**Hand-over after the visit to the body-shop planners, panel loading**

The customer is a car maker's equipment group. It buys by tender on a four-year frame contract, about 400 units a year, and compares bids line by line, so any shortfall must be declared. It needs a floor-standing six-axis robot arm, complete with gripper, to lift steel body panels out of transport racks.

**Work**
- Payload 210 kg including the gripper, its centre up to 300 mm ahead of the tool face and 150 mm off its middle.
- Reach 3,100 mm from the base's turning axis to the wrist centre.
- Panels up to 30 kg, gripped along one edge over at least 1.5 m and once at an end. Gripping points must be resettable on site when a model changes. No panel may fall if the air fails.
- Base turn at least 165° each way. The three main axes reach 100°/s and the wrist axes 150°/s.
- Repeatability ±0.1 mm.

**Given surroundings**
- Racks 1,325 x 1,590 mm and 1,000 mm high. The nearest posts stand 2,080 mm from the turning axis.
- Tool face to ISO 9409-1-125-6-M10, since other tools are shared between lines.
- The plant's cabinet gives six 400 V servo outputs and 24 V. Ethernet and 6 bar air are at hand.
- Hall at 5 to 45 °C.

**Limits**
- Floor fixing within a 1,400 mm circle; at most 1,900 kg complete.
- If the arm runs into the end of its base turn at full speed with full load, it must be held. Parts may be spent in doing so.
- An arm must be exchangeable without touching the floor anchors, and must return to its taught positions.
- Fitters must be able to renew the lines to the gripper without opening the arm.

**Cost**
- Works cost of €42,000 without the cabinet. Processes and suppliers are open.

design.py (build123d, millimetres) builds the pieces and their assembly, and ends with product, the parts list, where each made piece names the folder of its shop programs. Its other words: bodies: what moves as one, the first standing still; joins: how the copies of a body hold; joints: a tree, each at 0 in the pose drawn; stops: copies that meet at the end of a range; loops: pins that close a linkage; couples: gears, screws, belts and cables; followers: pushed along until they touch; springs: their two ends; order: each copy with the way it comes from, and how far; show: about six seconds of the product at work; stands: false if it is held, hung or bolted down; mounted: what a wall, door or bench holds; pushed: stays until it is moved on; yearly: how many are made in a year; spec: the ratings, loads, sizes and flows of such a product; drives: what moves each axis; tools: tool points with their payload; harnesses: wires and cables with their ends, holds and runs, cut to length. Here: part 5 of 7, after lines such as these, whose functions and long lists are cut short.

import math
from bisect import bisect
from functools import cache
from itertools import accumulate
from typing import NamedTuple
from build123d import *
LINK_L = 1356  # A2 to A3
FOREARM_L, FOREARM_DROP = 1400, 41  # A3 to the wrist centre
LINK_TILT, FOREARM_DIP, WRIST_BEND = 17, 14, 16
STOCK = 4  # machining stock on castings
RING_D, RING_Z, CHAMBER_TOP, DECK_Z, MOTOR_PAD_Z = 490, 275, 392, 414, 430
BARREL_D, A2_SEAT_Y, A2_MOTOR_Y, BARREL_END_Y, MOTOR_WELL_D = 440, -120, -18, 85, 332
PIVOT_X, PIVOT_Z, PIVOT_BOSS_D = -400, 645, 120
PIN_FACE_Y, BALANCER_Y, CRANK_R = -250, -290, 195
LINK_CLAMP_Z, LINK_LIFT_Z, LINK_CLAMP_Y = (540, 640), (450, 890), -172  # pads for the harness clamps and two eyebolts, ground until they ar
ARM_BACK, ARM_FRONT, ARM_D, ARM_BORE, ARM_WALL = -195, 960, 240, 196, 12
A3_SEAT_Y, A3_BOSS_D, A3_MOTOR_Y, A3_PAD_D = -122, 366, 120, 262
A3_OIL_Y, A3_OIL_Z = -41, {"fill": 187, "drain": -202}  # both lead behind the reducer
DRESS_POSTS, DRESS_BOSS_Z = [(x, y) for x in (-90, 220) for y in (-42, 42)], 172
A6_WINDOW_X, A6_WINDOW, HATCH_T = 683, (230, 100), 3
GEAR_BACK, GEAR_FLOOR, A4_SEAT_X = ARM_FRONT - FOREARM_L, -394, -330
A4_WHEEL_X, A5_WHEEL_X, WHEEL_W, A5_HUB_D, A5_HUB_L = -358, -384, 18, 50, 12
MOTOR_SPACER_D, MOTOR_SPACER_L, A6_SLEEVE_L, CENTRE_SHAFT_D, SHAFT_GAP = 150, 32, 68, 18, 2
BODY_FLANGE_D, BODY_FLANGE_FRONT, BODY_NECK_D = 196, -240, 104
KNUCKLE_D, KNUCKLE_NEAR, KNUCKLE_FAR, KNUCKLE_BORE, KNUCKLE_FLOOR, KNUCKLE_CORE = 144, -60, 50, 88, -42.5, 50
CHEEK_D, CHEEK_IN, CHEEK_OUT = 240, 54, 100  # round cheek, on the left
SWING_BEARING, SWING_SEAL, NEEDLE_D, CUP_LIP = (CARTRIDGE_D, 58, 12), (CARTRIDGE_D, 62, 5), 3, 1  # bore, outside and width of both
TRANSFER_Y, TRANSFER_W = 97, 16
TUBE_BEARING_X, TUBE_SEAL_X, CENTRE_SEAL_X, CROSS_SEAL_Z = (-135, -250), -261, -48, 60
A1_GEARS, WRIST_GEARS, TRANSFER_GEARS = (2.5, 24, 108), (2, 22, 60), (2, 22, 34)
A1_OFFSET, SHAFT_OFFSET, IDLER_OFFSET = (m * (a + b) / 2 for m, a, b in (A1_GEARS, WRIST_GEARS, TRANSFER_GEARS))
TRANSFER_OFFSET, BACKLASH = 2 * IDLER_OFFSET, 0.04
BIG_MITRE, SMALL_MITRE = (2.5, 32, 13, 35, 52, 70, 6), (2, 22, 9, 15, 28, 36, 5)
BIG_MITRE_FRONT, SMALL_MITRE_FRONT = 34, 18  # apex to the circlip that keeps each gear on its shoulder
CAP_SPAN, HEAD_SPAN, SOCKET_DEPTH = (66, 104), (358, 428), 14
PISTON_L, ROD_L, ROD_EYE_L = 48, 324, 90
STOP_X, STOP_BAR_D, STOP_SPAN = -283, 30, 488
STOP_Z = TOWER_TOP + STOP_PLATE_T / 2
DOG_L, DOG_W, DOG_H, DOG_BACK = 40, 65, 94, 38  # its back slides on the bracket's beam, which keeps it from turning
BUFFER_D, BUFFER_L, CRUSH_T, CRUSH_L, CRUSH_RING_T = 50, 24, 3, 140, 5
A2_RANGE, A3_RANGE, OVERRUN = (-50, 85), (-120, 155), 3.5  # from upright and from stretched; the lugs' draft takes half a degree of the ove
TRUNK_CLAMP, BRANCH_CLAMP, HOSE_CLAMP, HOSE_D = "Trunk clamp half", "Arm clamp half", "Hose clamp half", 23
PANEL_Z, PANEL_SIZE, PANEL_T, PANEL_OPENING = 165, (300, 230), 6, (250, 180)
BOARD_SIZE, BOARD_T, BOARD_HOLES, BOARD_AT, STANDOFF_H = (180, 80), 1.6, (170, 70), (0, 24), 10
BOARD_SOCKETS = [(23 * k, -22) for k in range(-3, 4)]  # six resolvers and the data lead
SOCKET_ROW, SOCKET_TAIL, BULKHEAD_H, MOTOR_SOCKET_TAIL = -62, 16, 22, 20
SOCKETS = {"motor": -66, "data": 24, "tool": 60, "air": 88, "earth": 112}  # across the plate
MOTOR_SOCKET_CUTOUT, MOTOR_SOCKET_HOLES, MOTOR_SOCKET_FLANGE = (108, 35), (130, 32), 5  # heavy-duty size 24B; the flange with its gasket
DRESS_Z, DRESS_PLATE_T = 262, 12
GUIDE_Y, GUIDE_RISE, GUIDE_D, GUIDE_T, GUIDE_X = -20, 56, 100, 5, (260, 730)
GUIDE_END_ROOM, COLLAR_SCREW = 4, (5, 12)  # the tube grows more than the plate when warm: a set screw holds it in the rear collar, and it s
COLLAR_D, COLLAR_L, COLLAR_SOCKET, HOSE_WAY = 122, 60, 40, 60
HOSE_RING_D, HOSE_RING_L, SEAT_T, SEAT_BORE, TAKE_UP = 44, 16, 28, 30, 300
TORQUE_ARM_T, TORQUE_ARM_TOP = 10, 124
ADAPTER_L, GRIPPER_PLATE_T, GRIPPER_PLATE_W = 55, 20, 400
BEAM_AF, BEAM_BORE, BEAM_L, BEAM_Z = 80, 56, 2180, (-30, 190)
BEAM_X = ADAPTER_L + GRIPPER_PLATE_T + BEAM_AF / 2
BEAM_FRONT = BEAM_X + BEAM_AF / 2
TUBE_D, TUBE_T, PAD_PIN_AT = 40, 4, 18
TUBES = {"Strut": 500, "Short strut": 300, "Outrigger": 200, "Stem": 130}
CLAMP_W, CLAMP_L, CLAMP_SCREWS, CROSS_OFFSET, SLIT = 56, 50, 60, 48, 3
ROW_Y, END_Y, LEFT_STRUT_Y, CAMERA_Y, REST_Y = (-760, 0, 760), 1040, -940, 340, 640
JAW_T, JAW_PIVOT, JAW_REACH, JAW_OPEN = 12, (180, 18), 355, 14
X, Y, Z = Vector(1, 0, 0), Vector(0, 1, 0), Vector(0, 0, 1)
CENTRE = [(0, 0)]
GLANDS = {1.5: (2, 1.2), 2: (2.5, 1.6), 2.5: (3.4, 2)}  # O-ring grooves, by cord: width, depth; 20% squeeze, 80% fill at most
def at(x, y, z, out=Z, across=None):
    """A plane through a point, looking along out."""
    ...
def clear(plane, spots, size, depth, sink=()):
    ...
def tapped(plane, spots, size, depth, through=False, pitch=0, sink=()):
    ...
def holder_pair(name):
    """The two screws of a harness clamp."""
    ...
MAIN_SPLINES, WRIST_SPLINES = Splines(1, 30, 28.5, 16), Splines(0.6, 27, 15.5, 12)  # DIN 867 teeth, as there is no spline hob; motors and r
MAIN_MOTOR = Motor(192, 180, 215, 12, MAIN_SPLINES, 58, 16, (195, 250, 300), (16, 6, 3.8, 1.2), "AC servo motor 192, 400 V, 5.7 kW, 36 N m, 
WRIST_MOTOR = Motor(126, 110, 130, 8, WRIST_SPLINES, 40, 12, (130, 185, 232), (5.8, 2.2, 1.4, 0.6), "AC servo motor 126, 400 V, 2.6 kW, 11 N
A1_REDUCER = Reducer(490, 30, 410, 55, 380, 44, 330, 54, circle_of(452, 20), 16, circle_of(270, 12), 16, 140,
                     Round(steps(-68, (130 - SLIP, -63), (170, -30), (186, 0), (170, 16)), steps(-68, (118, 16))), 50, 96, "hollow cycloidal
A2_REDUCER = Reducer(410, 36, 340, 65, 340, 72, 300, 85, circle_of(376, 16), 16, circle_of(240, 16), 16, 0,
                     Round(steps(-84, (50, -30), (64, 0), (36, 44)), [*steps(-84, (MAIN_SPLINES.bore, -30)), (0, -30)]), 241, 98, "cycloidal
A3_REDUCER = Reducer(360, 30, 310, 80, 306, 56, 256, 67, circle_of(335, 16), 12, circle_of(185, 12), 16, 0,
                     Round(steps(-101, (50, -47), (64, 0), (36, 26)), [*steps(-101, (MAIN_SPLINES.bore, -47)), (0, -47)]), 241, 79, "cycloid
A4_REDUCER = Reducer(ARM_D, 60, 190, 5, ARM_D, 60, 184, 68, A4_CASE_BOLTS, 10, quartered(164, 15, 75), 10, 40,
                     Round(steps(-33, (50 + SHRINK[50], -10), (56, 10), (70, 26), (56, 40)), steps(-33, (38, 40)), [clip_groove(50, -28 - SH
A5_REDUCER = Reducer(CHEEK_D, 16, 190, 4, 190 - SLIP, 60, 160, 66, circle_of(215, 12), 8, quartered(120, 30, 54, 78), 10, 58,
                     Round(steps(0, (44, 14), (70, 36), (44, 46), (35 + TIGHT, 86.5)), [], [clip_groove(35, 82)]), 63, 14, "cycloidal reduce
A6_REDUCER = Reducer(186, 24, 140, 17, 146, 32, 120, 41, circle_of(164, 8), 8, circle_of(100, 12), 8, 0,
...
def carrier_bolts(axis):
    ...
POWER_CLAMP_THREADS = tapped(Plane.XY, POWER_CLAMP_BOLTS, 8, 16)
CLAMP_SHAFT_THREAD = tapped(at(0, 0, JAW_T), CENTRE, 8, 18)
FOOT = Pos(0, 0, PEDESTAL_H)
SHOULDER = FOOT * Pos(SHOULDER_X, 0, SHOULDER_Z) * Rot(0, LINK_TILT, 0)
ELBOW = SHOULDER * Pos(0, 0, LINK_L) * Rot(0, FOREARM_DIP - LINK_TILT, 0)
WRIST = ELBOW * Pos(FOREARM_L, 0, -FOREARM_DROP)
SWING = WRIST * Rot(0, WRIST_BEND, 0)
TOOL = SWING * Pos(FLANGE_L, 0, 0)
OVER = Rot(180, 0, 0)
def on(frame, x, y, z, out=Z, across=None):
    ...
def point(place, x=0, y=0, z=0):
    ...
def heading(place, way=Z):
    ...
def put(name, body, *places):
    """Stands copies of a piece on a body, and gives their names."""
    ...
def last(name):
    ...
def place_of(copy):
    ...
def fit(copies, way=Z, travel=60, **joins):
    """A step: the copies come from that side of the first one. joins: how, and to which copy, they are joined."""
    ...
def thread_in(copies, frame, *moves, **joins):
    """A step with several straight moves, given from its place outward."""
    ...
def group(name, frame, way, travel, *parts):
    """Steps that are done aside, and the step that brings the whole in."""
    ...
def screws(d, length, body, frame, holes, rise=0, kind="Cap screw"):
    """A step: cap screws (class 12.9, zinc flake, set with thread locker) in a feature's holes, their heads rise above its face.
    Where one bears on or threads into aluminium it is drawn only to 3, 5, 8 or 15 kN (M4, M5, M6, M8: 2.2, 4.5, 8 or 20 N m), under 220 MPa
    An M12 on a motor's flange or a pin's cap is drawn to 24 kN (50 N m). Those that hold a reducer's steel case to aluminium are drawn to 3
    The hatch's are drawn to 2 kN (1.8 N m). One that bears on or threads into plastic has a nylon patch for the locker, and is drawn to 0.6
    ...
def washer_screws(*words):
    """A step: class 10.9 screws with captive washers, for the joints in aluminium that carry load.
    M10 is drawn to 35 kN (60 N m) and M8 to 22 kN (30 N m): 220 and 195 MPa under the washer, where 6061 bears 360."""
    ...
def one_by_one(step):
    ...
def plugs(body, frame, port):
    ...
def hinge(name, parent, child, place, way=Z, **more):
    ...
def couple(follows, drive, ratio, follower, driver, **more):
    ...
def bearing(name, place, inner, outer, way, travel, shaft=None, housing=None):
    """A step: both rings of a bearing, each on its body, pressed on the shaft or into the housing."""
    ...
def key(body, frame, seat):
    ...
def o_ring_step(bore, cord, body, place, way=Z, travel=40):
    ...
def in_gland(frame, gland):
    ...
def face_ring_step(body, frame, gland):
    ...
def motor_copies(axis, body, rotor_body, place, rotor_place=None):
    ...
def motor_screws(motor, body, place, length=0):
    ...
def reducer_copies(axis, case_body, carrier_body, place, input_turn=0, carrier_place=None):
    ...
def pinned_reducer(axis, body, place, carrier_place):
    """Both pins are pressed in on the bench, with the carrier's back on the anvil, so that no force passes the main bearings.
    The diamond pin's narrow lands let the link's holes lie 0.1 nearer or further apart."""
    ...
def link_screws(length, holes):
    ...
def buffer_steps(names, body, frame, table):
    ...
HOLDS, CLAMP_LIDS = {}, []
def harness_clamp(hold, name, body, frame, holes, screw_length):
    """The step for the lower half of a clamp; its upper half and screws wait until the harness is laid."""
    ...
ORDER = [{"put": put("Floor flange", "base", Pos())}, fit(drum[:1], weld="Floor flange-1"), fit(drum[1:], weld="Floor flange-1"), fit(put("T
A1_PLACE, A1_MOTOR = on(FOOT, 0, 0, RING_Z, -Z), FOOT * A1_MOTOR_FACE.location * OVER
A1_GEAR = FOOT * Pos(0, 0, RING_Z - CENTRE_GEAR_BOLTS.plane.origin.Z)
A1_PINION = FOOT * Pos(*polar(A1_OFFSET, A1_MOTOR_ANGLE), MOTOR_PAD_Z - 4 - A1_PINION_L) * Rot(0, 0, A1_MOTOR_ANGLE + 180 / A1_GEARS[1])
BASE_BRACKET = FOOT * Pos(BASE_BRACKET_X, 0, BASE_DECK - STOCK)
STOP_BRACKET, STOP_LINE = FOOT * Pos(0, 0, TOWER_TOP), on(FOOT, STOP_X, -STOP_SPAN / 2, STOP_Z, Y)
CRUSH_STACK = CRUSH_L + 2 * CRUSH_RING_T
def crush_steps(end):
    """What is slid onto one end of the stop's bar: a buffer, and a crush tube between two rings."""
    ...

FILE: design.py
# The round pin takes the crush tube's 150 kN along the bar, at 480 MPa of shear; the diamond pin keeps the bracket from turning.
A1_STOP_STEPS = [
    *[fit(put(name, "base", FOOT * spot * Rot(0, 0, 90)), Z, 35, press="Base frame-1")
      for name, spot in zip(("Bracket pin", "Bracket diamond pin"), spots_of(BASE["stop dowels"], -BASE["stop dowels"].depth))],
    *group("A1 stop", FOOT, Z, 40,
           fit(put("Stop bar", "base", STOP_LINE)),
           fit(put("Stop dog", "dog", FOOT * Pos(STOP_X, 0, STOP_Z)), Y, 280),
           *crush_steps(STOP_LINE), *crush_steps(STOP_LINE * Pos(0, 0, STOP_SPAN) * OVER),
           fit(put("Stop bracket", "base", STOP_BRACKET), -X, 90),
           *[screws(12, 60, "base", STOP_BRACKET, STOP_YOKE[side]) for side in ("near", "far")]),
    screws(16, 75, "base", STOP_BRACKET, STOP_YOKE["foot"]),
]

ORDER += [
    *[fit(put(name, "base", FOOT * Pos(*spot, -25) * Rot(0, 0, 45)), press="Top plate-1") for name, spot in zip(("Foot pin", "Diamond pin"), FOOT_PINS)],
    *group("foot", FOOT, Z, 80,
           fit(put("Base frame", "base", FOOT)),
           *group("cable tube", FOOT, Z, 60, fit(put("Cable tube", "base", FOOT), press="Base frame-1"), o_ring_step(106, 2, "base", FOOT * Pos(0, 0, TUBE_RING_Z), -Z)),
           face_ring_step("base", FOOT, BASE["O-ring"]),
           plugs("base", FOOT, BASE["drain"]),
           screws(8, 12, "base", FOOT, BASE["earth"], -2),
           *A1_STOP_STEPS,
           *group("column", FOOT, Z, 260,
                  fit(put("Column", "column", FOOT)),
                  *group("A1 reducer", FOOT, -Z, 140,
                         fit(reducer_copies("A1", "column", "base", A1_PLACE)),
                         fit(put("Centre gear", "A1 input", A1_GEAR)),
                         screws(8, 35, "A1 input", A1_GEAR, CENTRE_GEAR["bolts"])),
                  screws(16, 55, "column", FOOT, COLUMN["A1 bolts"], A1_REDUCER.flange)),
           screws(16, 50, "base", FOOT, BASE["under deck"], -STOCK),
           fit(put("Base bracket", "base", BASE_BRACKET), -Z, 200),
           screws(8, 16, "base", BASE_BRACKET, BRACKETS["Base bracket"][4]["foot"]),
           harness_clamp("base", TRUNK_CLAMP, "base", BASE_BRACKET, BRACKETS["Base bracket"][4]["clamp"], 60)),
    *one_by_one(fit(put("Foot bolt", "base", *[FOOT * spot for spot in spots_of(BASE["bolts"], -2)]), Z, 62)),
    fit(put("Tube seal", "column", on(FOOT, 0, 0, MOTOR_PAD_Z - 4, -Z)), -Z, 30, press="Column-1"),
    fit(put("Tube liner", "base", FOOT), Z, 260, press="Cable tube-1"),
    face_ring_step("column", FOOT, COLUMN["A1 motor O-ring"]),
    *group("A1 motor", FOOT, Z, 120,
           fit(motor_copies("A1", "column", "A1 rotor", A1_MOTOR, A1_PINION * Pos(0, 0, A1_PINION_L + 4) * OVER)),
           fit(put("A1 pinion", "A1 rotor", A1_PINION), -Z),
           fit(put("Pinion washer", "A1 rotor", A1_PINION * Pos(0, 0, PINION_WASHER_Z)), -Z),
           screws(12, 45, "A1 rotor", A1_PINION, clear(at(0, 0, PINION_WASHER_Z, -Z), CENTRE, 12, 0))),
    motor_screws(MAIN_MOTOR, "column", A1_MOTOR),
    plugs("column", FOOT, COLUMN["A1 oil"]),
]
hinge("A1", "base", "column", FOOT * Pos(0, 0, RING_Z), range=[-177, 177])
hinge("A1 input", "column", "A1 input", A1_GEAR)
hinge("A1 rotor", "column", "A1 rotor", A1_PINION)
couple("A1 input", "A1", -A1_REDUCER.ratio, "A1 reducer input-1", "A1 reducer carrier-1", unit=True)
couple("A1 rotor", "A1 input", -A1_GEARS[2] / A1_GEARS[1], "A1 pinion-1", "Centre gear-1")

DOG_TRAVEL = (STOP_SPAN - DOG_L) / 2 - CRUSH_STACK - BUFFER_L
hinge("A1 dog", "base", "dog", place_of("Stop dog-1"), Y, type="slide", range=[-DOG_TRAVEL, DOG_TRAVEL])

# ---------------------------------------------------------------- A2 and the link arm
A2_PLACE, A2_MOTOR, MAST = FOOT * A2_SEAT.location, FOOT * A2_MOTOR_FACE.location * OVER, FOOT * Pos(0, 0, MOTOR_PAD_Z)
ORDER += [
    fit(put("Mast bracket", "column", MAST)),
    screws(10, 25, "column", MAST, BRACKETS["Mast bracket"][4]["foot"]),
    harness_clamp("mast", TRUNK_CLAMP, "column", MAST, BRACKETS["Mast bracket"][4]["clamp"], 60),
    *group("seal carrier", A2_PLACE, Z, 100,
           fit(put("Seal carrier", "column", A2_PLACE), press="Column-1"),
           fit(put("Input seal", "column", A2_PLACE * Pos(0, 0, CARRIER_SEAL_Z)), Z, 20, press="Seal carrier-1"),
           o_ring_step(176, 2.5, "column", A2_PLACE * Pos(0, 0, CARRIER_RING_Z), -Z)),
    *pinned_reducer("A2", "column", A2_PLACE, on(SHOULDER, 0, A2_SEAT_Y, 0, -Y)),
    screws(16, 60, "column", FOOT, COLUMN["A2 bolts"], A2_REDUCER.flange),
    fit(put("Link arm", "link", SHOULDER), -Y),
    *link_screws(70, LINK["foot bolts"]),
    fit(put("Foot cover", "link", SHOULDER * FOOT_FLOOR.location), Z, 140),
    screws(6, 40, "link", SHOULDER, LINK["cover bolts"], FOOT_COVER_H),
    *buffer_steps(["Block buffer"] * 2, "column", FOOT, COLUMN),
    plugs("column", FOOT, COLUMN["A2 oil"]),
    fit(motor_copies("A2", "column", "A2 input", A2_MOTOR), -Z, 200),
    motor_screws(MAIN_MOTOR, "column", A2_MOTOR),
    screws(6, 10, "link", SHOULDER, LINK["earth"]),
    *[harness_clamp(hold, BRANCH_CLAMP, "link", SHOULDER, tapped(at(0, LINK_CLAMP_Y, z, Y), holder_pair(BRANCH_CLAMP), 6, 0), 45) for hold, z in zip(("link low", "link high"), LINK_CLAMP_Z)],
]
hinge("A2", "column", "link", A2_PLACE, -Z, range=[end - LINK_TILT for end in A2_RANGE])
hinge("A2 input", "column", "A2 input", A2_PLACE, -Z)
couple("A2 input", "A2", A2_REDUCER.ratio, "A2 reducer input-1", "A2 reducer carrier-1", unit=True)

# ---------------------------------------------------------------- A3 and the forearm
A3_PLACE, A3_MOTOR = ELBOW * A3_SEAT.location, ELBOW * A3_MOTOR_FACE.location * OVER
A3_LINE = A3_MOTOR * Pos(0, 0, MAIN_MOTOR.shaft_l + 1)
ORDER += [
    *group("forearm", ELBOW, Y, 60,
           fit(put("Forearm", "forearm", ELBOW)),
           fit(put("Input seal", "forearm", A3_PLACE * Pos(0, 0, -A3_REDUCER.back - 13)), Z, 100, press="Forearm-1"),
           *pinned_reducer("A3", "forearm", A3_PLACE, on(SHOULDER, 0, A3_SEAT_Y, LINK_L, -Y)),
           screws(12, 55, "forearm", ELBOW, ARM["A3 bolts"], A3_REDUCER.flange)),
    *link_screws(65, LINK["head bolts"]),
    *buffer_steps(["Black block buffer", "Block buffer"], "forearm", ELBOW, ARM),
    fit(put("Link cap", "link", SHOULDER * LINK["cap bolts"].plane.location)),
    screws(6, 16, "link", SHOULDER, LINK["cap bolts"], 6),
    *group("A3 motor", A3_MOTOR, -Z, 240,
           fit(motor_copies("A3", "forearm", "A3 input", A3_MOTOR)),
           fit(put("A3 sleeve", "A3 input", A3_MOTOR * Pos(0, 0, 4))),
           fit(put("A3 shaft", "A3 input", A3_LINE))),
    motor_screws(MAIN_MOTOR, "forearm", A3_MOTOR),
    *[plugs("forearm", ELBOW, ARM[f"A3 {use}"]) for use in A3_OIL_Z],
    thread_in(put("Push mount", "forearm", ELBOW * ARM_TIE_FACE.location), ELBOW, -Y * 60, X * 540, press="Forearm-1"),
    *[fit(put("Expander plug", "forearm", ELBOW * plug.location), Z, 20, press="Forearm-1") for plug in sum(TOOLING_PLUGS.values(), [])[1:]],
    harness_clamp("arm", BRANCH_CLAMP, "forearm", ELBOW, ARM["clamp bolts"], 45),
]
ELBOW_ANGLE = 90 + FOREARM_DIP - LINK_TILT
hinge("A3", "link", "forearm", A3_PLACE, -Z, range=[end - ELBOW_ANGLE for end in A3_RANGE])
hinge("A3 input", "forearm", "A3 input", A3_PLACE, -Z)
couple("A3 input", "A3", -A3_REDUCER.ratio, "A3 reducer input-1", "A3 reducer carrier-1", unit=True)

# ---------------------------------------------------------------- the wrist; each shaft is turned so that its teeth stand in mesh
LINE, BACKWARD = on(WRIST, 0, 0, 0, X), on(WRIST, 0, 0, 0, -X)
A4_PLACE, A6_PLACE = LINE * Pos(0, 0, A4_SEAT_X), SWING * A6_SEAT.location
A5_CASE, A5_CARRIER = (on(frame, 0, CHEEK_OUT + A5_REDUCER.flange, 0, -Y) for frame in (SWING, WRIST))
A5_TURN, FIRST_TURN = 180 / BIG_MITRE[1], 180 / SMALL_MITRE[1] + WRIST_BEND
IDLER_TURN = (180 - FIRST_TURN * TRANSFER_GEARS[1]) / TRANSFER_GEARS[2]
A6_TURN = 180 / SMALL_MITRE[1] - FIRST_TURN
PINION_LINES = {axis: LINE * Pos(*spot) * Rot(0, 0, 90 + 180 / WRIST_GEARS[1]) for axis, spot in zip(("A4", "A5"), SHAFT_SPOTS)}
BIG_CLIP, SMALL_CLIP = (Pos(0, 0, front) * OVER for front in (BIG_MITRE_FRONT, SMALL_MITRE_FRONT))
A6_MOTOR, IDLER = LINE * Pos(0, 0, A6_MOTOR_X), on(SWING, IDLER_OFFSET, 0, 0, -Y)
REAR_MOTORS = {axis: LINE * Pos(*spot, ARM_BACK - FOREARM_L) for axis, spot in zip(PINION_LINES, SHAFT_SPOTS)}


def cartridge_steps(body, x):
    """A cross shaft in its cartridge, bolted into the oval cheek, and its spur gear."""
    place = on(SWING, x, 0, 0, -Y)
    line = place * Rot(0, 0, FIRST_TURN)
    (shaft,), (housing,) = put("Cross shaft", body, line), put("Cartridge", "swing", place)
    return [*group(body, place, Z, 120,
                   fit([housing]),
                   *group(f"{body} with bearings", place, Z, 90,
                          fit([shaft]),
                          fit(put("Cross seal", "swing", place * Pos(0, 0, CROSS_SEAL_Z)), -Z, 60, press=housing),
                          *[bearing("Cross bearing", place * Pos(0, 0, z), body, "swing", way, 60, shaft, housing) for z, way in zip(CROSS_BEARING_Z, (-Z, Z))]),
                   fit(put("Bore circlip 35", "swing", place * Pos(0, 0, CROSS_BEARING_Z[1] + 10)), Z, 40, snap=housing),
                   *[fit(key(body, line, seat), Z, 10) for seat in CROSS_SHAFT.values()],
                   fit(put("Small mitre gear", body, line), -Z, 30, press=shaft),
                   fit(put("Shaft circlip 15", body, line * SMALL_CLIP), Z, 10, snap=shaft),
                   o_ring_step(46, 2, "swing", place * Pos(0, 0, CARTRIDGE_RING_Z), -Z, 70)),
            screws(5, 16, "swing", place, CARTRIDGE["bolts"]),
            fit(put("Transfer pinion", body, line * Pos(0, 0, TRANSFER_Y)), Z, 40, press=shaft),
            fit(put("Shaft circlip 15", body, line * Pos(0, 0, TRANSFER_Y + TRANSFER_W)), Z, 20, snap=shaft)]


def pinion_steps(axis):
    line, body = PINION_LINES[axis], f"{axis} rotor"
    return [bearing("Pinion bearing", line * Pos(0, 0, PINION_BEARING_X), body, "forearm", -Z, 60, f"{axis} pinion-1", "Gear housing-1"),
            fit(put("Bore circlip 47", "forearm", line * Pos(0, 0, PINION_BEARING_X) * OVER), Z, 40, snap="Gear housing-1"),
            fit(put(f"{axis} pinion", body, line), Z, 170),
            fit(put("Shaft circlip 20", body, line * Pos(0, 0, PINION_BEARING_X) * OVER), Z, 80, snap=f"{axis} pinion-1"),
            fit(put("Pinion seal", "forearm", line * Pos(0, 0, GEAR_BACK + 1)), -Z, 70, press="Gear housing-1")]


def set_screw_step(body, hub="Drive hub"):
    return fit(put("Set screw", body, place_of(last(hub)) * spots_of(HUB["set screw"], (WRIST_SPLINES.neck - SHAFT_TUBE_D) / 2 + 6)[0]), Z, 10)


def shaft_steps(axis):
    """A connecting shaft: a carbon tube with a steel hub bonded (epoxy) into each end."""
    line, body = PINION_LINES[axis], f"{axis} rotor"
    (tube,) = put("Shaft tube", body, line * Pos(0, 0, SHAFT_SPAN[0] + HUB_L - HUB_SPIGOT))
    hubs = [fit(put("Drive hub", body, line * end), -Z, 30, glue=tube) for end in (Pos(0, 0, SHAFT_SPAN[0]), Pos(0, 0, SHAFT_SPAN[1]) * OVER)]
    return [*group(f"{axis} shaft", line, -Z, 60, fit([tube]), *hubs), set_screw_step(body)]


WRIST_STEPS = [
    fit(put("Gear housing", "forearm", LINE)),
    *pinion_steps("A4"), *pinion_steps("A5"),
    *[plugs("forearm", LINE, GEAR_HOUSING[use]) for use in ("fill", "drain")],
    fit(put("Housing pin", "forearm", LINE * spots_of(GEAR_HOUSING["dowel"], -10)[0]), Z, 15, press="Gear housing-1"),
    *shaft_steps("A4"), *shaft_steps("A5"),
    o_ring_step(111, 1.5, "forearm", A6_MOTOR * Pos(0, 0, MOTOR_SPACER_L + GLANDS[1.5][1] / 2), -Z, 1300),
    fit(put("Motor spacer", "forearm", A6_MOTOR), -Z, 1300),
    o_ring_step(111, 1.5, "forearm", A6_MOTOR * Pos(0, 0, GLANDS[1.5][1] / 2), -Z, 1300),
    *group("A6 motor", LINE, -Z, 70, fit(motor_copies("A6", "forearm", "A6 rotor", A6_MOTOR)), fit(put("A6 sleeve", "A6 rotor", A6_MOTOR * Pos(0, 0, 4))), set_screw_step("A6 rotor", "A6 sleeve")),
    motor_screws(WRIST_MOTOR, "forearm", A6_MOTOR, 60),
    fit(put("Housing O-ring", "forearm", in_gland(LINE, GEAR_HOUSING["O-ring"])), Z, 10),
    *group("wrist", WRIST, X, 160,
           fit(put("Wrist body", "wrist", WRIST)),
           *group("drive tube", WRIST, -X, 260,
                  fit(put("Drive tube", "drive tube", LINE)),
                  fit(put("Centre seal", "drive tube", LINE * Pos(0, 0, CENTRE_SEAL_X)), Z, 25, press="Drive tube-1"),
                  *[bearing("Tube bearing", LINE * Pos(0, 0, x), "drive tube", "wrist", way, 170, "Drive tube-1", "Wrist body-1") for x, way in zip(TUBE_BEARING_X, (Z, -Z))],
                  fit(put("Mitre spacer", "drive tube", LINE), Z, 100),
                  fit(key("drive tube", LINE, DRIVE_TUBE["mitre key"]), Z, 10)),
           fit(put("Bore circlip 55", "wrist", LINE * Pos(0, 0, TUBE_BEARING_X[1]) * OVER), Z, 160, snap="Wrist body-1"),
           fit(put("Drive tube seal", "wrist", LINE * Pos(0, 0, TUBE_SEAL_X)), -Z, 160, press="Wrist body-1"),
           plugs("wrist", WRIST, WRIST_BODY["drain"]),
           thread_in(put("Big mitre gear", "drive tube", BACKWARD), WRIST, X * 42, Y * 110, press="Drive tube-1"),  # laid in from the side, and pressed home from the front
           fit(put("Shaft circlip 35", "drive tube", BACKWARD * BIG_CLIP), Z, 120, snap="Drive tube-1"),
           face_ring_step("wrist", WRIST, WRIST_BODY["A4 O-ring"]),
           fit(reducer_copies("A4", "forearm", "wrist", A4_PLACE), -Z, 170),
           *one_by_one(screws(10, 35, "wrist", WRIST, WRIST_BODY["bolts"]._replace(plane=at(BODY_FLANGE_FRONT, 0, 0, X)))),
           fit(key("A4 input", A4_PLACE, INPUT_KEYSEATS["A4"]), Z, 10),
           fit(put("A4 wheel", "A4 input", LINE * Pos(0, 0, A4_WHEEL_X)), -Z, 80, press="A4 reducer input-1"),
           fit(put("Shaft circlip 50", "A4 input", LINE * Pos(0, 0, A4_WHEEL_X) * OVER), Z, 60, snap="A4 reducer input-1"),
           fit(key("drive tube", LINE, DRIVE_TUBE["wheel key"]), Z, 10),
           fit(put("A5 wheel", "drive tube", LINE * Pos(0, 0, A5_WHEEL_X)), -Z, 60, press="Drive tube-1"),
           fit(put("Shaft circlip 32", "drive tube", LINE * Pos(0, 0, A5_HUB_X) * OVER), Z, 40, snap="Drive tube-1"),
           *group("centre shaft", WRIST, X, 520,
                  fit(put("Centre shaft", "A6 rotor", LINE)),
                  bearing("Nose bearing", LINE * Pos(0, 0, -SMALL_MITRE[5] - 7), "A6 rotor", "drive tube", Z, 40, "Centre shaft-1", "Drive tube-1"),
                  fit(key("A6 rotor", LINE, CENTRE_SHAFT["mitre key"]), Z, 10),
                  fit(put("Small mitre gear", "A6 rotor", BACKWARD), -Z, 30, press="Centre shaft-1"),
                  fit(put("Shaft circlip 15", "A6 rotor", BACKWARD * SMALL_CLIP), Z, 10, snap="Centre shaft-1")),
           fit(put("End cap", "wrist", WRIST * WRIST_BODY["ram way"].plane.location), Z, 20, press="Wrist body-1"),
           bearing("Swing bearing", on(WRIST, 0, KNUCKLE_FLOOR - SWING_BEARING[2], 0, Y), "wrist", "wrist", -Z, 30, housing="Wrist body-1"),
           fit(put("Swing seal", "wrist", on(WRIST, 0, KNUCKLE_NEAR, 0, Y)), -Z, 20, press="Wrist body-1"),
           face_ring_step("wrist", WRIST, WRIST_BODY["A5 O-ring"]),
           *[fit(put("A5 buffer", "wrist", WRIST * spots_of(hole, -hole.depth)[0]), Z, 20, glue="Wrist body-1") for name, hole in WRIST_BODY.items() if "buffer" in name],
           fit(put("Swing frame", "swing", SWING), X, 220),
           *group("A5 reducer", WRIST, Y, 100,
                  fit(reducer_copies("A5", "swing", "wrist", A5_CASE, WRIST_BEND - A5_TURN, A5_CARRIER)),
                  thread_in(key("A5 input", place_of("A5 reducer input-1"), INPUT_KEYSEATS["A5"]), place_of("A5 reducer input-1"), X * 5, Z * 40),
                  fit(put("Big mitre gear", "A5 input", on(WRIST, 0, 0, 0, Y) * Rot(0, 0, A5_TURN)), -Z, 50, press="A5 reducer input-1"),
                  fit(put("Shaft circlip 35", "A5 input", on(WRIST, 0, 0, 0, Y) * BIG_CLIP), Z, 10, snap="A5 reducer input-1")),
           screws(10, 75, "wrist", A5_CARRIER, carrier_bolts("A5"), -10),
           o_ring_step(190, 2.5, "swing", A5_CASE * Pos(0, 0, -GLANDS[2.5][1] / 2), -Z),
           fit(put("A5 cover", "swing", A5_CASE * OVER)),
           washer_screws(8, 45, "swing", A5_CASE * OVER, A5_COVER["bolts"]._replace(spots=A5_REDUCER.case_spots[:8])),
           plugs("swing", A5_CASE * OVER, A5_COVER["oil"]),
           *cartridge_steps("first cross shaft", 0),
           *cartridge_steps("second cross shaft", TRANSFER_OFFSET),
           fit(put("Idler pin", "swing", IDLER), press="Swing frame-1"),
           *group("idler", IDLER, Z, 40,
                  fit(put("Transfer wheel", "idler", IDLER * Pos(0, 0, TRANSFER_Y) * Rot(0, 0, IDLER_TURN))),
                  bearing("Idler bearing", IDLER * Pos(0, 0, TRANSFER_Y + IDLER_SEAT[0]), "swing", "idler", Z, 30, "Idler pin-1", "Transfer wheel-1"),
                  fit(put("Bore circlip 35", "idler", IDLER * Pos(0, 0, TRANSFER_Y + IDLER_SEAT[1])), Z, 20, snap="Transfer wheel-1")),
           fit(put("Shaft circlip 17", "swing", IDLER * Pos(0, 0, TRANSFER_Y + IDLER_SEAT[1])), Z, 20, snap="Idler pin-1"),
           fit(put("Cover gasket", "swing", SWING * CASE_FACE.offset(-GASKET_SQUEEZE / 2).location)),
           fit(put("Gear cover", "swing", SWING * CASE_FACE.offset(GASKET_T - GASKET_SQUEEZE).location)),
           screws(5, 20, "swing", place_of("Gear cover-1"), GEAR_COVER["bolts"]),
           plugs("swing", place_of("Gear cover-1"), GEAR_COVER["oil"]),
           *[plugs("swing", SWING, SWING_FRAME[use]) for use in ("fill", "drain")],
           *group("A6 reducer", SWING, X, 70,
                  fit(reducer_copies("A6", "swing", "tool", A6_PLACE, A6_TURN)),
                  fit(put("Flange pin", "tool", A6_PLACE * Pos(*FLANGE_DOWEL[0], A6_REDUCER.out - 10) * Rot(0, 0, FLANGE_DOWEL_ANGLE)), Z, 15, press="A6 reducer carrier-1"),
                  fit(key("A6 input", place_of("A6 reducer input-1"), INPUT_KEYSEATS["A6"]), Z, 10),
                  fit(put("Small mitre gear", "A6 input", on(SWING, TRANSFER_OFFSET, 0, 0, X) * Rot(0, 0, A6_TURN)), -Z, 30, press="A6 reducer input-1"),
                  fit(put("Shaft circlip 15", "A6 input", place_of(last("Small mitre gear")) * SMALL_CLIP), Z, 10, snap="A6 reducer input-1")),
           screws(8, 40, "swing", SWING, SWING_FRAME["A6 bolts"], A6_REDUCER.flange),
           fit(put("Tool flange", "tool", on(TOOL, 0, 0, 0, X))),
           screws(8, 20, "tool", on(TOOL, 0, 0, 0, X), TOOL_FLANGE["bolts"], -9)),
    *one_by_one(screws(10, 80, "forearm", LINE, GEAR_HOUSING["case bolts"], A4_REDUCER.flange)),
]
ORDER += [
    *group("wrist unit", WRIST, X, 1200, *WRIST_STEPS),
    *one_by_one(washer_screws(10, 120, "forearm", LINE, GEAR_HOUSING["wrist bolts"], -GEAR_HOUSING["wrist bolts"].sink[1]) | {"travel": 196}),
    *[step for axis, place in REAR_MOTORS.items() for step in (fit(motor_copies(axis, "forearm", f"{axis} rotor", place, PINION_LINES[axis] * Pos(0, 0, ARM_BACK - FOREARM_L)), -Z), motor_screws(WRIST_MOTOR, "forearm", place))],
]
hinge("A4", "forearm", "wrist", A4_PLACE, range=[-350, 350], after={"hose take-up": TAKE_UP})  # toward its ends it winds the hose round the wrist, and draws it out
hinge("A5", "wrist", "swing", WRIST, Y, range=[-105 - WRIST_BEND, 125 - WRIST_BEND])  # 114 degrees upward, the gripper's plate would meet the forearm; this is for A6 near 0, and with A6 turned the controller must limit A5 further
hinge("A6", "swing", "tool", A6_PLACE, range=[-350, 350])
hinge("A4 input", "forearm", "A4 input", A4_PLACE)
hinge("A5 input", "swing", "A5 input", A5_CARRIER, -Z)
hinge("drive tube", "wrist", "drive tube", LINE)
hinge("A6 input", "swing", "A6 input", A6_PLACE)
hinge("second cross shaft", "swing", "second cross shaft", place_of("Cartridge-2"))
hinge("idler", "swing", "idler", IDLER * Pos(0, 0, TRANSFER_Y))
hinge("first cross shaft", "swing", "first cross shaft", place_of("Cartridge-1"))
hinge("A6 rotor", "forearm", "A6 rotor", A6_MOTOR)
for axis, line in PINION_LINES.items():
    hinge(f"{axis} rotor", "forearm", f"{axis} rotor", line * Pos(0, 0, PINION_BEARING_X))
for axis in ("A4", "A6"):
    couple(f"{axis} input", axis, REDUCERS[axis].ratio, f"{axis} reducer input-1", f"{axis} reducer carrier-1", unit=True)
couple("A5 input", "A5", -A5_REDUCER.ratio, "A5 reducer input-1", "A5 reducer carrier-1", unit=True)
# The A5 drive passes through A4, and the A6 drive through A4 and A5, so the controller adds those axes' angles to these two motors';
# here each train follows its own axis alone
couple("A4 rotor", "A4 input", -WRIST_GEARS[2] / WRIST_GEARS[1], "A4 pinion-1", "A4 wheel-1")
couple("drive tube", "A5 input", 1 - 1 / A5_REDUCER.ratio, "Big mitre gear-1", "Big mitre gear-2")
couple("A5 rotor", "drive tube", -WRIST_GEARS[2] / WRIST_GEARS[1], "A5 pinion-1", "A5 wheel-1")
couple("second cross shaft", "A6 input", -1, "Small mitre gear-3", "Small mitre gear-4")
couple("idler", "second cross shaft", -TRANSFER_GEARS[1] / TRANSFER_GEARS[2], "Transfer wheel-1", "Transfer pinion-2")
couple("first cross shaft", "idler", -TRANSFER_GEARS[2] / TRANSFER_GEARS[1], "Transfer pinion-1", "Transfer wheel-1")
couple("A6 rotor", "first cross shaft", 1, "Small mitre gear-1", "Small mitre gear-2")

# ---------------------------------------------------------------- counterbalance
PIVOT, CRANK = FOOT * Pos(PIVOT_X, BALANCER_Y, PIVOT_Z), SHOULDER * Pos(-CRANK_R, BALANCER_Y, 0)
SPAN = CRANK.position - PIVOT.position
CYLINDER = PIVOT * Rot(0, math.degrees(math.atan2(SPAN.X, SPAN.Z)), 0)
ROD, EYE_PLACE = CYLINDER * Pos(0, 0, SPAN.length - ROD_EYE_L - ROD_L), CYLINDER * Pos(0, 0, SPAN.length)
BARREL, GLAND = CYLINDER * Pos(0, 0, CAP_SPAN[1] - SOCKET_DEPTH), CYLINDER * Pos(0, 0, HEAD_SPAN[1] - 8 - GLAND_L)
PINS = {"column": FOOT * COLUMN["pivot"].plane.location, "link": SHOULDER * LINK["ear"].plane.location}
ORDER += [
    *[fit(put("Balancer pin", body, place), press=casting) for (body, place), casting in zip(PINS.items(), ("Column-1", "Link arm-1"))],
    *[screws(10, 30, body, place, PIN["bolts"]) for body, place in PINS.items()],

    *group("counterbalance", FOOT, -Y, 160,
           fit(put("Balancer cap", "cylinder", CYLINDER)),
           fit(put("Breather", "cylinder", CYLINDER * BALANCER_CAP["breather"].plane.location), Z, 130),
           bearing("Eye bearing", on(CYLINDER, 0, 14, 0, -Y), "column", "cylinder", Z, 50, "Balancer pin-1", "Balancer cap-1"),
           *group("barrel", CYLINDER, Z, 30,
                  fit(put("Balancer barrel", "cylinder", BARREL)),
                  *[o_ring_step(70, 2.5, "cylinder", BARREL * Pos(0, 0, z + width / 2), way) for (_, z, width), way in zip(BARREL_ROUND.grooves, (-Z, Z))]),
           *group("piston", CYLINDER, Z, 300,
                  fit(put("Piston", "rod", ROD * Pos(0, 0, -PISTON_L))),
                  fit(put("Piston seal", "rod", ROD * Pos(0, 0, PISTON_ROUND.grooves[0][1] - PISTON_L)), -Z, 30),
                  *[fit(put("Guide ring", "rod", ROD * Pos(0, 0, z - PISTON_L)), way, 20, snap="Piston-1") for (_, z, _), way in zip(PISTON_ROUND.grooves[1:], (-Z, Z))],
                  fit(put("Piston rod", "rod", ROD), Z, 40)),  # both its threads are set with thread locker
           *group("head", CYLINDER, Z, 200,
                  fit(put("Balancer head", "cylinder", CYLINDER)),
                  *group("gland", GLAND, -Z, 80,
                         fit(put("Rod gland", "cylinder", GLAND), press="Balancer head-1"),
                         o_ring_step(52, 2.5, "cylinder", GLAND * Pos(0, 0, GLAND_RING_Z)),
                         fit(put("Rod seal", "cylinder", GLAND * Pos(0, 0, sum(GLAND_ROUND.bore_grooves[0][1:])) * OVER), Z, 20, snap="Rod gland-1")),
                  fit(put("Rod wiper", "cylinder", CYLINDER * Pos(0, 0, HEAD_SPAN[1] - BALANCER_HEAD["wiper seat"].depth)), Z, 15, press="Balancer head-1")),
           fit(put("Tie rod", "cylinder", *[CYLINDER * Pos(*spot, CAP_SPAN[1] + 340) for spot in TIE_SPOTS]), Z, 370),
           fit(put("Tie nut", "cylinder", *[CYLINDER * Pos(*spot, HEAD_SPAN[1]) for spot in TIE_SPOTS]), Z, 30),
           fit(put("Bonded seal", "cylinder", *[CYLINDER * spot for spot in spots_of(BALANCER_HEAD["ports"])]), Z, 10),
           fit(put("Accumulator", "cylinder", *[CYLINDER * spot * OVER for spot in spots_of(BALANCER_HEAD["ports"], 1.5)]), -Z, 18),
           fit(put("Filling coupling", "cylinder", CYLINDER * BALANCER_HEAD["fill port"].plane.location), Z, 14),
           fit(put("Pressure gauge", "cylinder", CYLINDER * BALANCER_HEAD["gauge port"].plane.location), Z, 20),
           fit(put("Rupture plug", "cylinder", CYLINDER * BALANCER_HEAD["drain port"].plane.location), Z, 20),
           plugs("cylinder", CYLINDER, BALANCER_HEAD["bleed port"]),
           fit(put("Rod eye", "rod", EYE_PLACE), Z, 40),
           bearing("Eye bearing", on(EYE_PLACE, 0, 14, 0, -Y), "link", "rod", Z, 50, "Balancer pin-2", "Rod eye-1")),
    *[step for body, place in PINS.items() for step in (fit(put("Pin cap", body, place * Pos(0, 0, PIN_END))), screws(12, 35, body, place, PIN["screw"], 14))],
]
hinge("balancer pivot", "column", "cylinder", PIVOT, Y)
PISTON_AT = (ROD.position - BARREL.position).length
hinge("balancer stroke", "cylinder", "rod", ROD, type="slide", range=[round(PISTON_L - PISTON_AT, 2), round(BARREL_L - PISTON_AT, 2)])  # A2 uses -15 to 196

# ---------------------------------------------------------------- gripper
FLANGE_FACE, PLATE = on(TOOL, 0, 0, 0, X), on(TOOL, ADAPTER_L, 0, 0, X)
PLATE_BACK, VALVES = PLATE * Pos(0, 0, GRIPPER_PLATE_T) * Rot(0, 180, 0), PLATE * Pos(*VALVE_AT, GRIPPER_PLATE_T)
STRUT_X, TORQUE_PLACE = BEAM_FRONT + CLAMP_W / 2, A5_CASE * OVER * A5_COVER["bolts"].plane.location
WRIST_BRACKET = TORQUE_PLACE * Pos(0, 0, TORQUE_ARM_T)
CLAMP_UNITS = []
TIE_MOUNTS = {side: put("Tie mount", "tool", *[TOOL * Pos(BEAM_X, 0, BEAM_Z[1]) * spot for spot in spots_of(BEAMS["Upper beam"][side])]) for side in TIE_Y}


def beam_steps(name, place):
    return group(name.lower(), TOOL, X, 60, fit(put(name, "tool", place)), fit(put("Thread insert", "tool", *[place * spot for spot in spots_of(BEAMS[name]["plate"], -BEAM_WALL)]), Z, 15))


def outrigger_steps(name, y, z):
    """A foot clamp is drawn shut on its tube, and then screwed to the front of a beam."""
    place = on(TOOL, BEAM_FRONT, y, z, X, Y if y >= 0 else -Y)
    return [*group(f"outrigger at {y}", place, Z, 40,
                   fit(put("Foot clamp", "tool", place)),
                   fit(put(name, "tool", place), clamp=last("Foot clamp")),
                   screws(8, 40, "tool", place, FOOT_CLAMP["pinch"], -FOOT_CLAMP["pinch"].sink[1])),
            screws(8, 65, "tool", place, FOOT_CLAMP["bolts"])]


def plug_step(tube, far=False):
    return fit(put("Tube plug", "tool", tube_end(tube) if far else place_of(tube) * OVER), Z, 16, press=tube)


def cross_place(x, y, z, along, side):
    """A cross clamp on a tube that runs along; its second tube passes on that side."""
    return on(TOOL, x, y, z, along, side.cross(along))


def strut_steps(name, y, bottom, crosses=(), sensor_name=None, sensor_z=0):
    """A tube across both beams. Its saddles, its cross clamps (z, side) and a sensor's saddle are slid on from the top."""
    (tube,) = put(name, "tool", TOOL * Pos(STRUT_X, y, bottom))
    riders = {z: ("Saddle clamp", on(TOOL, STRUT_X, y, z, X)) for z in BEAM_Z} | {z: ("Cross clamp", cross_place(STRUT_X, y, z, Z, side)) for z, side in crosses}
    mounting = []
    if sensor_name:
        saddle = on(TOOL, STRUT_X, y, sensor_z, -X, -Y)
        riders[sensor_z] = "Saddle clamp", saddle
        mounting = [fit(put(sensor_name, "tool", saddle * Pos(0, 0, -CLAMP_W / 2) * OVER)), screws(8, 65, "tool", saddle, SADDLE["bolts"], -SADDLE_SUNK)]
    sliding = [thread_in(put(riders[z][0], "tool", riders[z][1]), TOOL, Z * (bottom + TUBES[name] - z + 30), clamp=tube) for z in sorted(riders)]
    return [*group(f"strut at {y}", TOOL, X, 160, fit([tube]), *sliding, *mounting, plug_step(tube), plug_step(tube, True)), *[screws(8, 65, "tool", riders[z][1], SADDLE["bolts"], -SADDLE_SUNK) for z in BEAM_Z]]


def branch_steps(cross, way, name, behind):
    """The second tube of a cross clamp: it begins behind the clamp's middle and runs that way."""
    place = place_of(cross)
    start = on(Location(point(place, y=CROSS_OFFSET), TOOL.orientation), *(way * -behind), way)
    return [screws(8, 55, "tool", place, CROSS_CLAMP["first pinch"]), fit(put(name, "tool", start), Z, behind + 30, clamp=cross), screws(8, 55, "tool", place, CROSS_CLAMP["second pinch"]), plug_step(last(name))]


def end_branch_steps(along, side, way):
    """A cross clamp near the end of the last strut, with a stem."""
    tube = last("Strut")
    cross = put("Cross clamp", "tool", cross_place(*point(TOOL.inverse() * tube_end(tube), z=-35), along, side))
    return [fit(cross, Z, 70, clamp=tube), plug_step(tube, True), *branch_steps(cross[0], way, "Stem", 35)]


def tube_end(tube):
    return place_of(tube) * Pos(0, 0, TUBES[tube.rpartition("-")[0]])


def pad_steps(tube):
    pad = put("Rest pad", "tool", tube_end(tube))
    return [fit(pad), fit(put("Spring pin", "tool", tube_end(tube) * spots_of(PIN_HOLES["Rest pad"], -TUBE_D)[0]), Z, TUBE_D + 2, press=tube)]


def clamp_steps(tube):
    """A power clamp with its two jaws, on a saddle at the end of a tube."""
    end = Location(tube_end(tube).position, TOOL.orientation)
    side, saddle, body = on(end, 0, -CLAMP_W / 2, 0, -Y), on(end, -CLAMP_L / 2, 0, 0, Y, Z), f"jaw {len(CLAMP_UNITS) + 1}"
    shaft = side * Pos(*JAW_PIVOT) * Rot(0, 0, JAW_OPEN)
    jaw = shaft * Pos(-JAW_PIVOT[0], -JAW_PIVOT[1], 0.5)
    CLAMP_UNITS.append(side)
    hinge(body, "tool", body, shaft, range=[-JAW_OPEN, 75 - JAW_OPEN])
    return [fit(put("Saddle clamp", "tool", saddle), Y, clamp=tube), fit(put("Fixed jaw", "tool", side), Z, 20), screws(8, 65, "tool", saddle, SADDLE["bolts"], -SADDLE_SUNK),
            fit(put("Power clamp", "tool", side) + put("Clamp shaft", body, shaft), -Z, 30), screws(8, 25, "tool", side, POWER_CLAMP_THREADS, JAW_T),
            fit(put("Jaw pad", "tool", side * FIXED_JAW["pad"].plane.location), Z, 14),
            fit(put("Swing jaw", body, jaw), Z, 20), fit(put("Jaw washer", body, shaft * Pos(0, 0, JAW_T + 0.5)), Z, 10), screws(8, 16, body, shaft, CLAMP_SHAFT_THREAD, 2.5),
            fit(put("Jaw pad", body, jaw * SWING_JAW["pad"].plane.location), Z, 14)]


ORDER += [
    fit(put("Tool pin", "tool", FLANGE_FACE * Pos(*TOOL_PIN[0], -10) * Rot(0, 0, 90)), press="Tool flange-1"),
    fit(put("Torque arm", "swing", TORQUE_PLACE)),
    washer_screws(8, 55, "swing", TORQUE_PLACE, TORQUE_ARM["bolts"]),
    fit(put("Wrist bracket", "swing", WRIST_BRACKET)),
    screws(8, 16, "swing", WRIST_BRACKET, BRACKETS["Wrist bracket"][4]["foot"]),
    harness_clamp("wrist", HOSE_CLAMP, "swing", WRIST_BRACKET, BRACKETS["Wrist bracket"][4]["clamp"], 35),
    fit(put("Feed-through rotor", "tool", FLANGE_FACE) + put("Feed-through ring", "swing", FLANGE_FACE)),
    washer_screws(10, 60, "tool", FLANGE_FACE, FEED_ROTOR["bolts"], -FEED_ROTOR["bolts"].sink[1]),
    fit(put("Tool pin", "tool", PLATE * Pos(*GRIPPER_PIN[0], -10) * Rot(0, 0, 90)), press="Feed-through rotor-1"),
    *group("gripper", TOOL, X, 60,
           fit(put("Gripper plate", "tool", PLATE)),
           fit(put("Beam pin", "tool", *[PLATE * Pos(*spot) for spot in BEAM_PINS]), Z, 25, press="Gripper plate-1"),
           fit(put("Beam diamond pin", "tool", *[PLATE * spot for spot in spots_of(GRIPPER_PLATE["diamond pins"], -DIAMOND_SHANK)]), Z, 25, press="Gripper plate-1"),
           *[step for name, z in zip(BEAMS, BEAM_Z) for step in beam_steps(name, TOOL * Pos(BEAM_X, 0, z))],
           *[thread_in(washer_screws(10, 35, "tool", PLATE_BACK, GRIPPER_PLATE["beams"]._replace(spots=[(y, z) for y in BEAM_BOLT_Y]))["put"], TOOL, -X * 37, way * 200) for z, way in zip(BEAM_Z, (-Z, Z))],
           fit(put("Valve terminal", "tool", VALVES)),
           screws(6, 30, "tool", VALVES, VALVE_THREADS, GRIPPER_PLATE_T),
           *[fit(mounts, Z, 14) for mounts in TIE_MOUNTS.values()],
           *outrigger_steps("Stem", -END_Y, BEAM_Z[0]), *clamp_steps(last("Stem")),
           *[step for y in ROW_Y for step in (*outrigger_steps("Outrigger", y, BEAM_Z[0]), *clamp_steps(last("Outrigger")))],
           *[step for y in (-REST_Y, REST_Y) for step in (*outrigger_steps("Outrigger", y, BEAM_Z[1]), *pad_steps(last("Outrigger")))],
           *strut_steps("Strut", LEFT_STRUT_Y, -90, [(70, -Y)], "Camera", 270),
           *branch_steps("Cross clamp-1", X, "Short strut", 160), *pad_steps(last("Short strut")),
           *strut_steps("Short strut", -CAMERA_Y, -70, [], "Distance sensor", 125),
           *strut_steps("Short strut", CAMERA_Y, -70, [], "Camera", 45),
           *strut_steps("Strut", END_Y, -110, [(70, Y), (280, -X)]),
           *branch_steps("Cross clamp-2", X, "Strut", 50), *end_branch_steps(X, Y, Z), *pad_steps(last("Stem")),
           *branch_steps("Cross clamp-3", Y, "Strut", 105), *end_branch_steps(Y, Z, X), *clamp_steps(last("Stem"))),
    washer_screws(10, 40, "tool", PLATE, GRIPPER_PLATE["tool"]),
]

# ---------------------------------------------------------------- dress pack
DRESS = ELBOW * Pos(0, 0, DRESS_Z)
DECK = DRESS * Pos(0, 0, DRESS_PLATE_T)
GUIDE = on(DECK, GUIDE_X[0], GUIDE_Y, GUIDE_RISE, X)
INTERFACE = dict(zip(("Bus coupler", "Air union"), [ELBOW * spot for spot in spots_of(BRACKETS["Interface bracket"][4]["ports"])]))
ORDER += [
    *group("interface", ELBOW, Y, 40,
           fit(put("Interface bracket", "forearm", ELBOW)),
           *[fit(put(name, "forearm", place), Z, 30) for name, place in INTERFACE.items()],
           *[fit(put("Lock nut M16", "forearm", place * Pos(0, 0, -BRACKETS["Interface bracket"][2]) * OVER), Z, 20) for place in INTERFACE.values()]),
    screws(6, 16, "forearm", ELBOW, BRACKETS["Interface bracket"][4]["foot"]),
    harness_clamp("side", HOSE_CLAMP, "forearm", ELBOW, ARM["line bolts"], 40),
    fit(put("Dress post", "forearm", *[ELBOW * Pos(x, y, DRESS_BOSS_Z) for x, y in DRESS_POSTS])),
    *group("dress pack", ELBOW, Z, 40,
           fit(put("Guide tube", "forearm", GUIDE)),
           fit(put("Guide collar", "forearm", GUIDE * Pos(0, 0, COLLAR_SOCKET) * Rot(0, 180, 0))),
           fit(put("Collar screw", "forearm", place_of("Guide collar-1") * spots_of(COLLAR["set screw"], COLLAR_SCREW[1] - COLLAR["set screw"].depth)[0]), Z, 15),
           fit(put("Spring seat", "hose seat", GUIDE), Z, GUIDE_L + 10),
           fit(put("Return spring", "base", GUIDE * Pos(0, 0, SEAT_T)), Z, GUIDE_L),
           fit(put("Guide collar", "forearm", GUIDE * Pos(0, 0, GUIDE_L - COLLAR_SOCKET))),
           fit(put("Hose outlet", "forearm", GUIDE * Pos(0, 0, GUIDE_L + COLLAR_L - COLLAR_SOCKET)), snap="Guide collar-2"),
           fit(put("Dress plate", "forearm", DRESS), -Z),
           screws(6, 25, "forearm", DRESS, clear(at(0, 0, 0, -Z), [(x, -y) for x, y in COLLAR_BOLTS], 6, 0))),
    washer_screws(10, 120, "forearm", DRESS, clear(DRESS_TOP, DRESS_POSTS, 10, 0)),
    harness_clamp("dress", HOSE_CLAMP, "forearm", DECK, tapped(at(HOSE_CLAMP_X, INLET_Y, 0, Z, Y), holder_pair(HOSE_CLAMP), 6, 0), 40),
]
hinge("hose take-up", "forearm", "hose seat", GUIDE, type="slide", range=[0, TAKE_UP], holds_by="load")

# ---------------------------------------------------------------- the harness is laid here; then clamps and covers close over it
CONNECTORS = FOOT * PANEL_FACE.location
BOARD, BOX = (on(CONNECTORS, *BOARD_AT, -depth, -Z, -X) for depth in (STANDOFF_H, GASKET_T - GASKET_SQUEEZE))
ORDER += [
    *[thread_in(step["put"], FOOT, -Y * 70, Z * 70, -X * 320) for step in CLAMP_LIDS[:2]],  # through the tower
    *CLAMP_LIDS[2:],
    # The split ring is closed round the laid hose, its ribs in the corrugations, and goes in through the rear collar; the hose's pull keeps it home in its seat.
    fit(put("Hose ring", "hose seat", GUIDE), -Z, 45, press="Spring seat-1"),
    fit(put("Grommet", "forearm", ELBOW * GROMMET_FACE.location), Z, 30, press="Forearm-1"),
    fit(put("Hatch gasket", "forearm", ELBOW * HATCH_FACE.offset(-GASKET_SQUEEZE / 2).location)),
    fit(put("Hatch cover", "forearm", ELBOW * HATCH_FACE.offset(GASKET_T - GASKET_SQUEEZE).location)),
    screws(5, 12, "forearm", ELBOW, ARM["hatch bolts"], HATCH_T + GASKET_T - GASKET_SQUEEZE),
    fit(put("Dress hood", "forearm", DECK), Z, 140),
    screws(5, 12, "forearm", DECK, HOOD["bolts"]),
    *group("connector plate", CONNECTORS, Z, 60,
           fit(put("Connector plate", "base", CONNECTORS)),
           *[fit(put(name, "base", CONNECTORS * Pos(x, SOCKET_ROW, PANEL_T)), Z, 30) for name, x in zip(("Motor socket", "Data socket", "Tool socket", "Air union", "Earth stud"), SOCKETS.values())],
           *[fit(put(name, "base", on(CONNECTORS, SOCKETS[use], SOCKET_ROW, 0, -Z)), Z, 20) for use, name in (("data", "Lock nut M20"), ("tool", "Lock nut M16"), ("air", "Lock nut M16"), ("earth", "Earth nut"))],
           screws(4, 10, "base", CONNECTORS, PANEL["socket"], MOTOR_SOCKET_FLANGE),
           fit(put("Standoff", "base", *[on(CONNECTORS, u, v, 0, -Z) for u, v in BOARD_POSTS]), Z, 10),
           *group("board", BOARD, Z, 20, fit(put("Resolver board", "base", BOARD)), fit(put("Board socket", "base", *[BOARD * Pos(*spot, BOARD_T) for spot in BOARD_SOCKETS]), Z, 10, solder="Resolver board-1")),
           fit(put("Cap screw M3x6", "base", *[on(CONNECTORS, u, v, -STANDOFF_H - BOARD_T, -Z) for u, v in BOARD_POSTS]), Z, 10),
           fit(put("Box gasket", "base", BOX * Pos(0, 0, GASKET_SQUEEZE / 2 - GASKET_T))),
           fit(put("Board box", "base", BOX)),
           screws(4, 35, "base", BOX, BOARD_BOX["bolts"]),
           *one_by_one(fit(put("Lock nut M12", "base", *[BOX * spot for spot in spots_of(BOARD_BOX["sockets"])]), Z, 20))),
    screws(6, 16, "base", FOOT, BASE["panel"], PANEL_T),
    fit(put("Panel rack", "base", Pos()), X, 200),
]


# ================================================================ wiring
# The cabinet holds the drivers, the supplies with their fuses, and the stop circuit, which cuts the drivers and lets the brakes close.
# 400 V, 18 A (A1 to A3) or 7 A (A4 to A6): each driver > motor socket > that axis's motor cable > motor; bundled, the cores bear this at 60% duty
# 24 V, 1 A a brake: brake outputs > motor socket > the pair in each motor cable > brake
# 24 V, 0.3 A: data socket > data lead > 1 A fuse on the resolver board > 12 V > one exciter an axis > resolver cables, their screens on the box > resolvers and winding sensors
# 24 V, 1.5 A for electronics and 0.5 A for valves, 100 Mbit/s Ethernet and 6 bar air: tool socket and air union > interface on the forearm > dress pack > feed-through > valve terminal > clamps and sensors;
# the terminal's switch gives each camera its data and power (PoE)
# Earth: stud > base frame > link arm; column and forearm through their motors' earth cores
DATA_NETS = ("+24V_IN", "GND", "TX_P", "TX_N", "RX_P", "RX_N")
TOOL_CORES = (("TD_P", "white-orange", 0.05), ("TD_N", "orange", 0.05), ("RD_P", "white-green", 0.05), ("RD_N", "green", 0.05),  # M12 Y-coded, IEC 61076-2-113
              ("TOOL_0V", "blue 0.5 mm2", 1.5), ("VALVE_0V", "white 0.5 mm2", 0.5), ("TOOL_24V", "brown 0.5 mm2", 1.5), ("VALVE_24V", "black 0.5 mm2", 0.5))
CORE_COLOURS = ("white", "brown", "green", "yellow", "grey", "pink", "blue", "red")  # DIN 47100, twisted in pairs


def resolver_nets(axis):
    return f"{axis}_EXC_P", f"{axis}_EXC_N", f"{axis}_SIN", "VMID", f"{axis}_COS", "VMID", f"{axis}_TEMP", "GND"


def wire_end(copy, by, place, **more):
    """An end whose plug or hose comes out along the place's z."""
    return {"on": copy, "by": by, "at": point(place), "out": heading(place), **more}


def hold_at(frame, spot, along, **how):
    return {"at": point(frame, *spot), "along": heading(frame, along), **how}


def run(start, end, *points, cover=None):
    """A free length between two ends or holds, led through points."""
    via = [start, FREE_LENGTHS.get(f"{start} > {end}", 0), *points, end]
    return {"via": via, "cover": cover} if cover else via


def signal_cores(nets, amps):
    return [[net, str(pin), str(pin), colour, amps] for pin, (net, colour) in enumerate(zip(nets, CORE_COLOURS), 1)]


def motor_cables(number, axis):
    section, brake_section, d, amps = (4, 1, 12, 18) if axis < "A4" else (1.5, 0.5, 8.5, 7)
    cores = (("U", "black", amps), ("V", "brown", amps), ("PE", "green-yellow", 0), ("BRAKE_24V", f"red {brake_section} mm2", 1), ("BRAKE_0V", f"blue {brake_section} mm2", 1), ("W", "grey", amps))
    return [{"kind": f"4x{section}+2x{brake_section} screened torsion robot cable for 360 degrees a metre", "d": d, "from": "motor socket", "to": f"{axis} power",
             "cores": [[net if net == "PE" else f"{axis}_{net}", str(6 * number + pin), str(pin), colour, load] for pin, (net, colour, load) in enumerate(cores, 1)]},
            {"kind": "8x0.14 screened robot cable", "from": f"{axis} board", "to": f"{axis} resolver", "cores": signal_cores(resolver_nets(axis), 0.05)}]


def tool_ends(name, copy, ports):
    return {f"{name} {use}": wire_end(copy, by, place_of(copy) * port.location) for use, by, port in zip(("bus", "air"), ("M12 8", "fitting"), ports)}


def tool_cables(start, end):
    cores = [[net, str(pin), str(pin), colour, amps] for pin, (net, colour, amps) in enumerate(TOOL_CORES, 1)]
    return [{"kind": "4x0.14+4x0.5 screened twisted-pair Ethernet robot cable", "d": 7, "from": f"{start} bus", "to": f"{end} bus", "cores": cores},
            {"kind": "white PU hose", "d": 8, "from": f"{start} air", "to": f"{end} air"}]


def behind_plate(socket, tail=SOCKET_TAIL):
    return on(CONNECTORS, SOCKETS[socket], SOCKET_ROW, PANEL_T - tail, -Z)


def board_end(number):
    socket = f"Board socket-{number}"
    return wire_end(socket, "M12 8", place_of(socket) * Pos(0, 0, BOARD_SOCKET_L), keyed="label and colour ring on plug and socket")


def ring_end(copy, size, place, out):
    """A ring terminal on a bare face, round a screw or stud that stands along the place's z."""
    return wire_end(copy, f"ring M{size}", place, out=heading(place, out), row=heading(place))
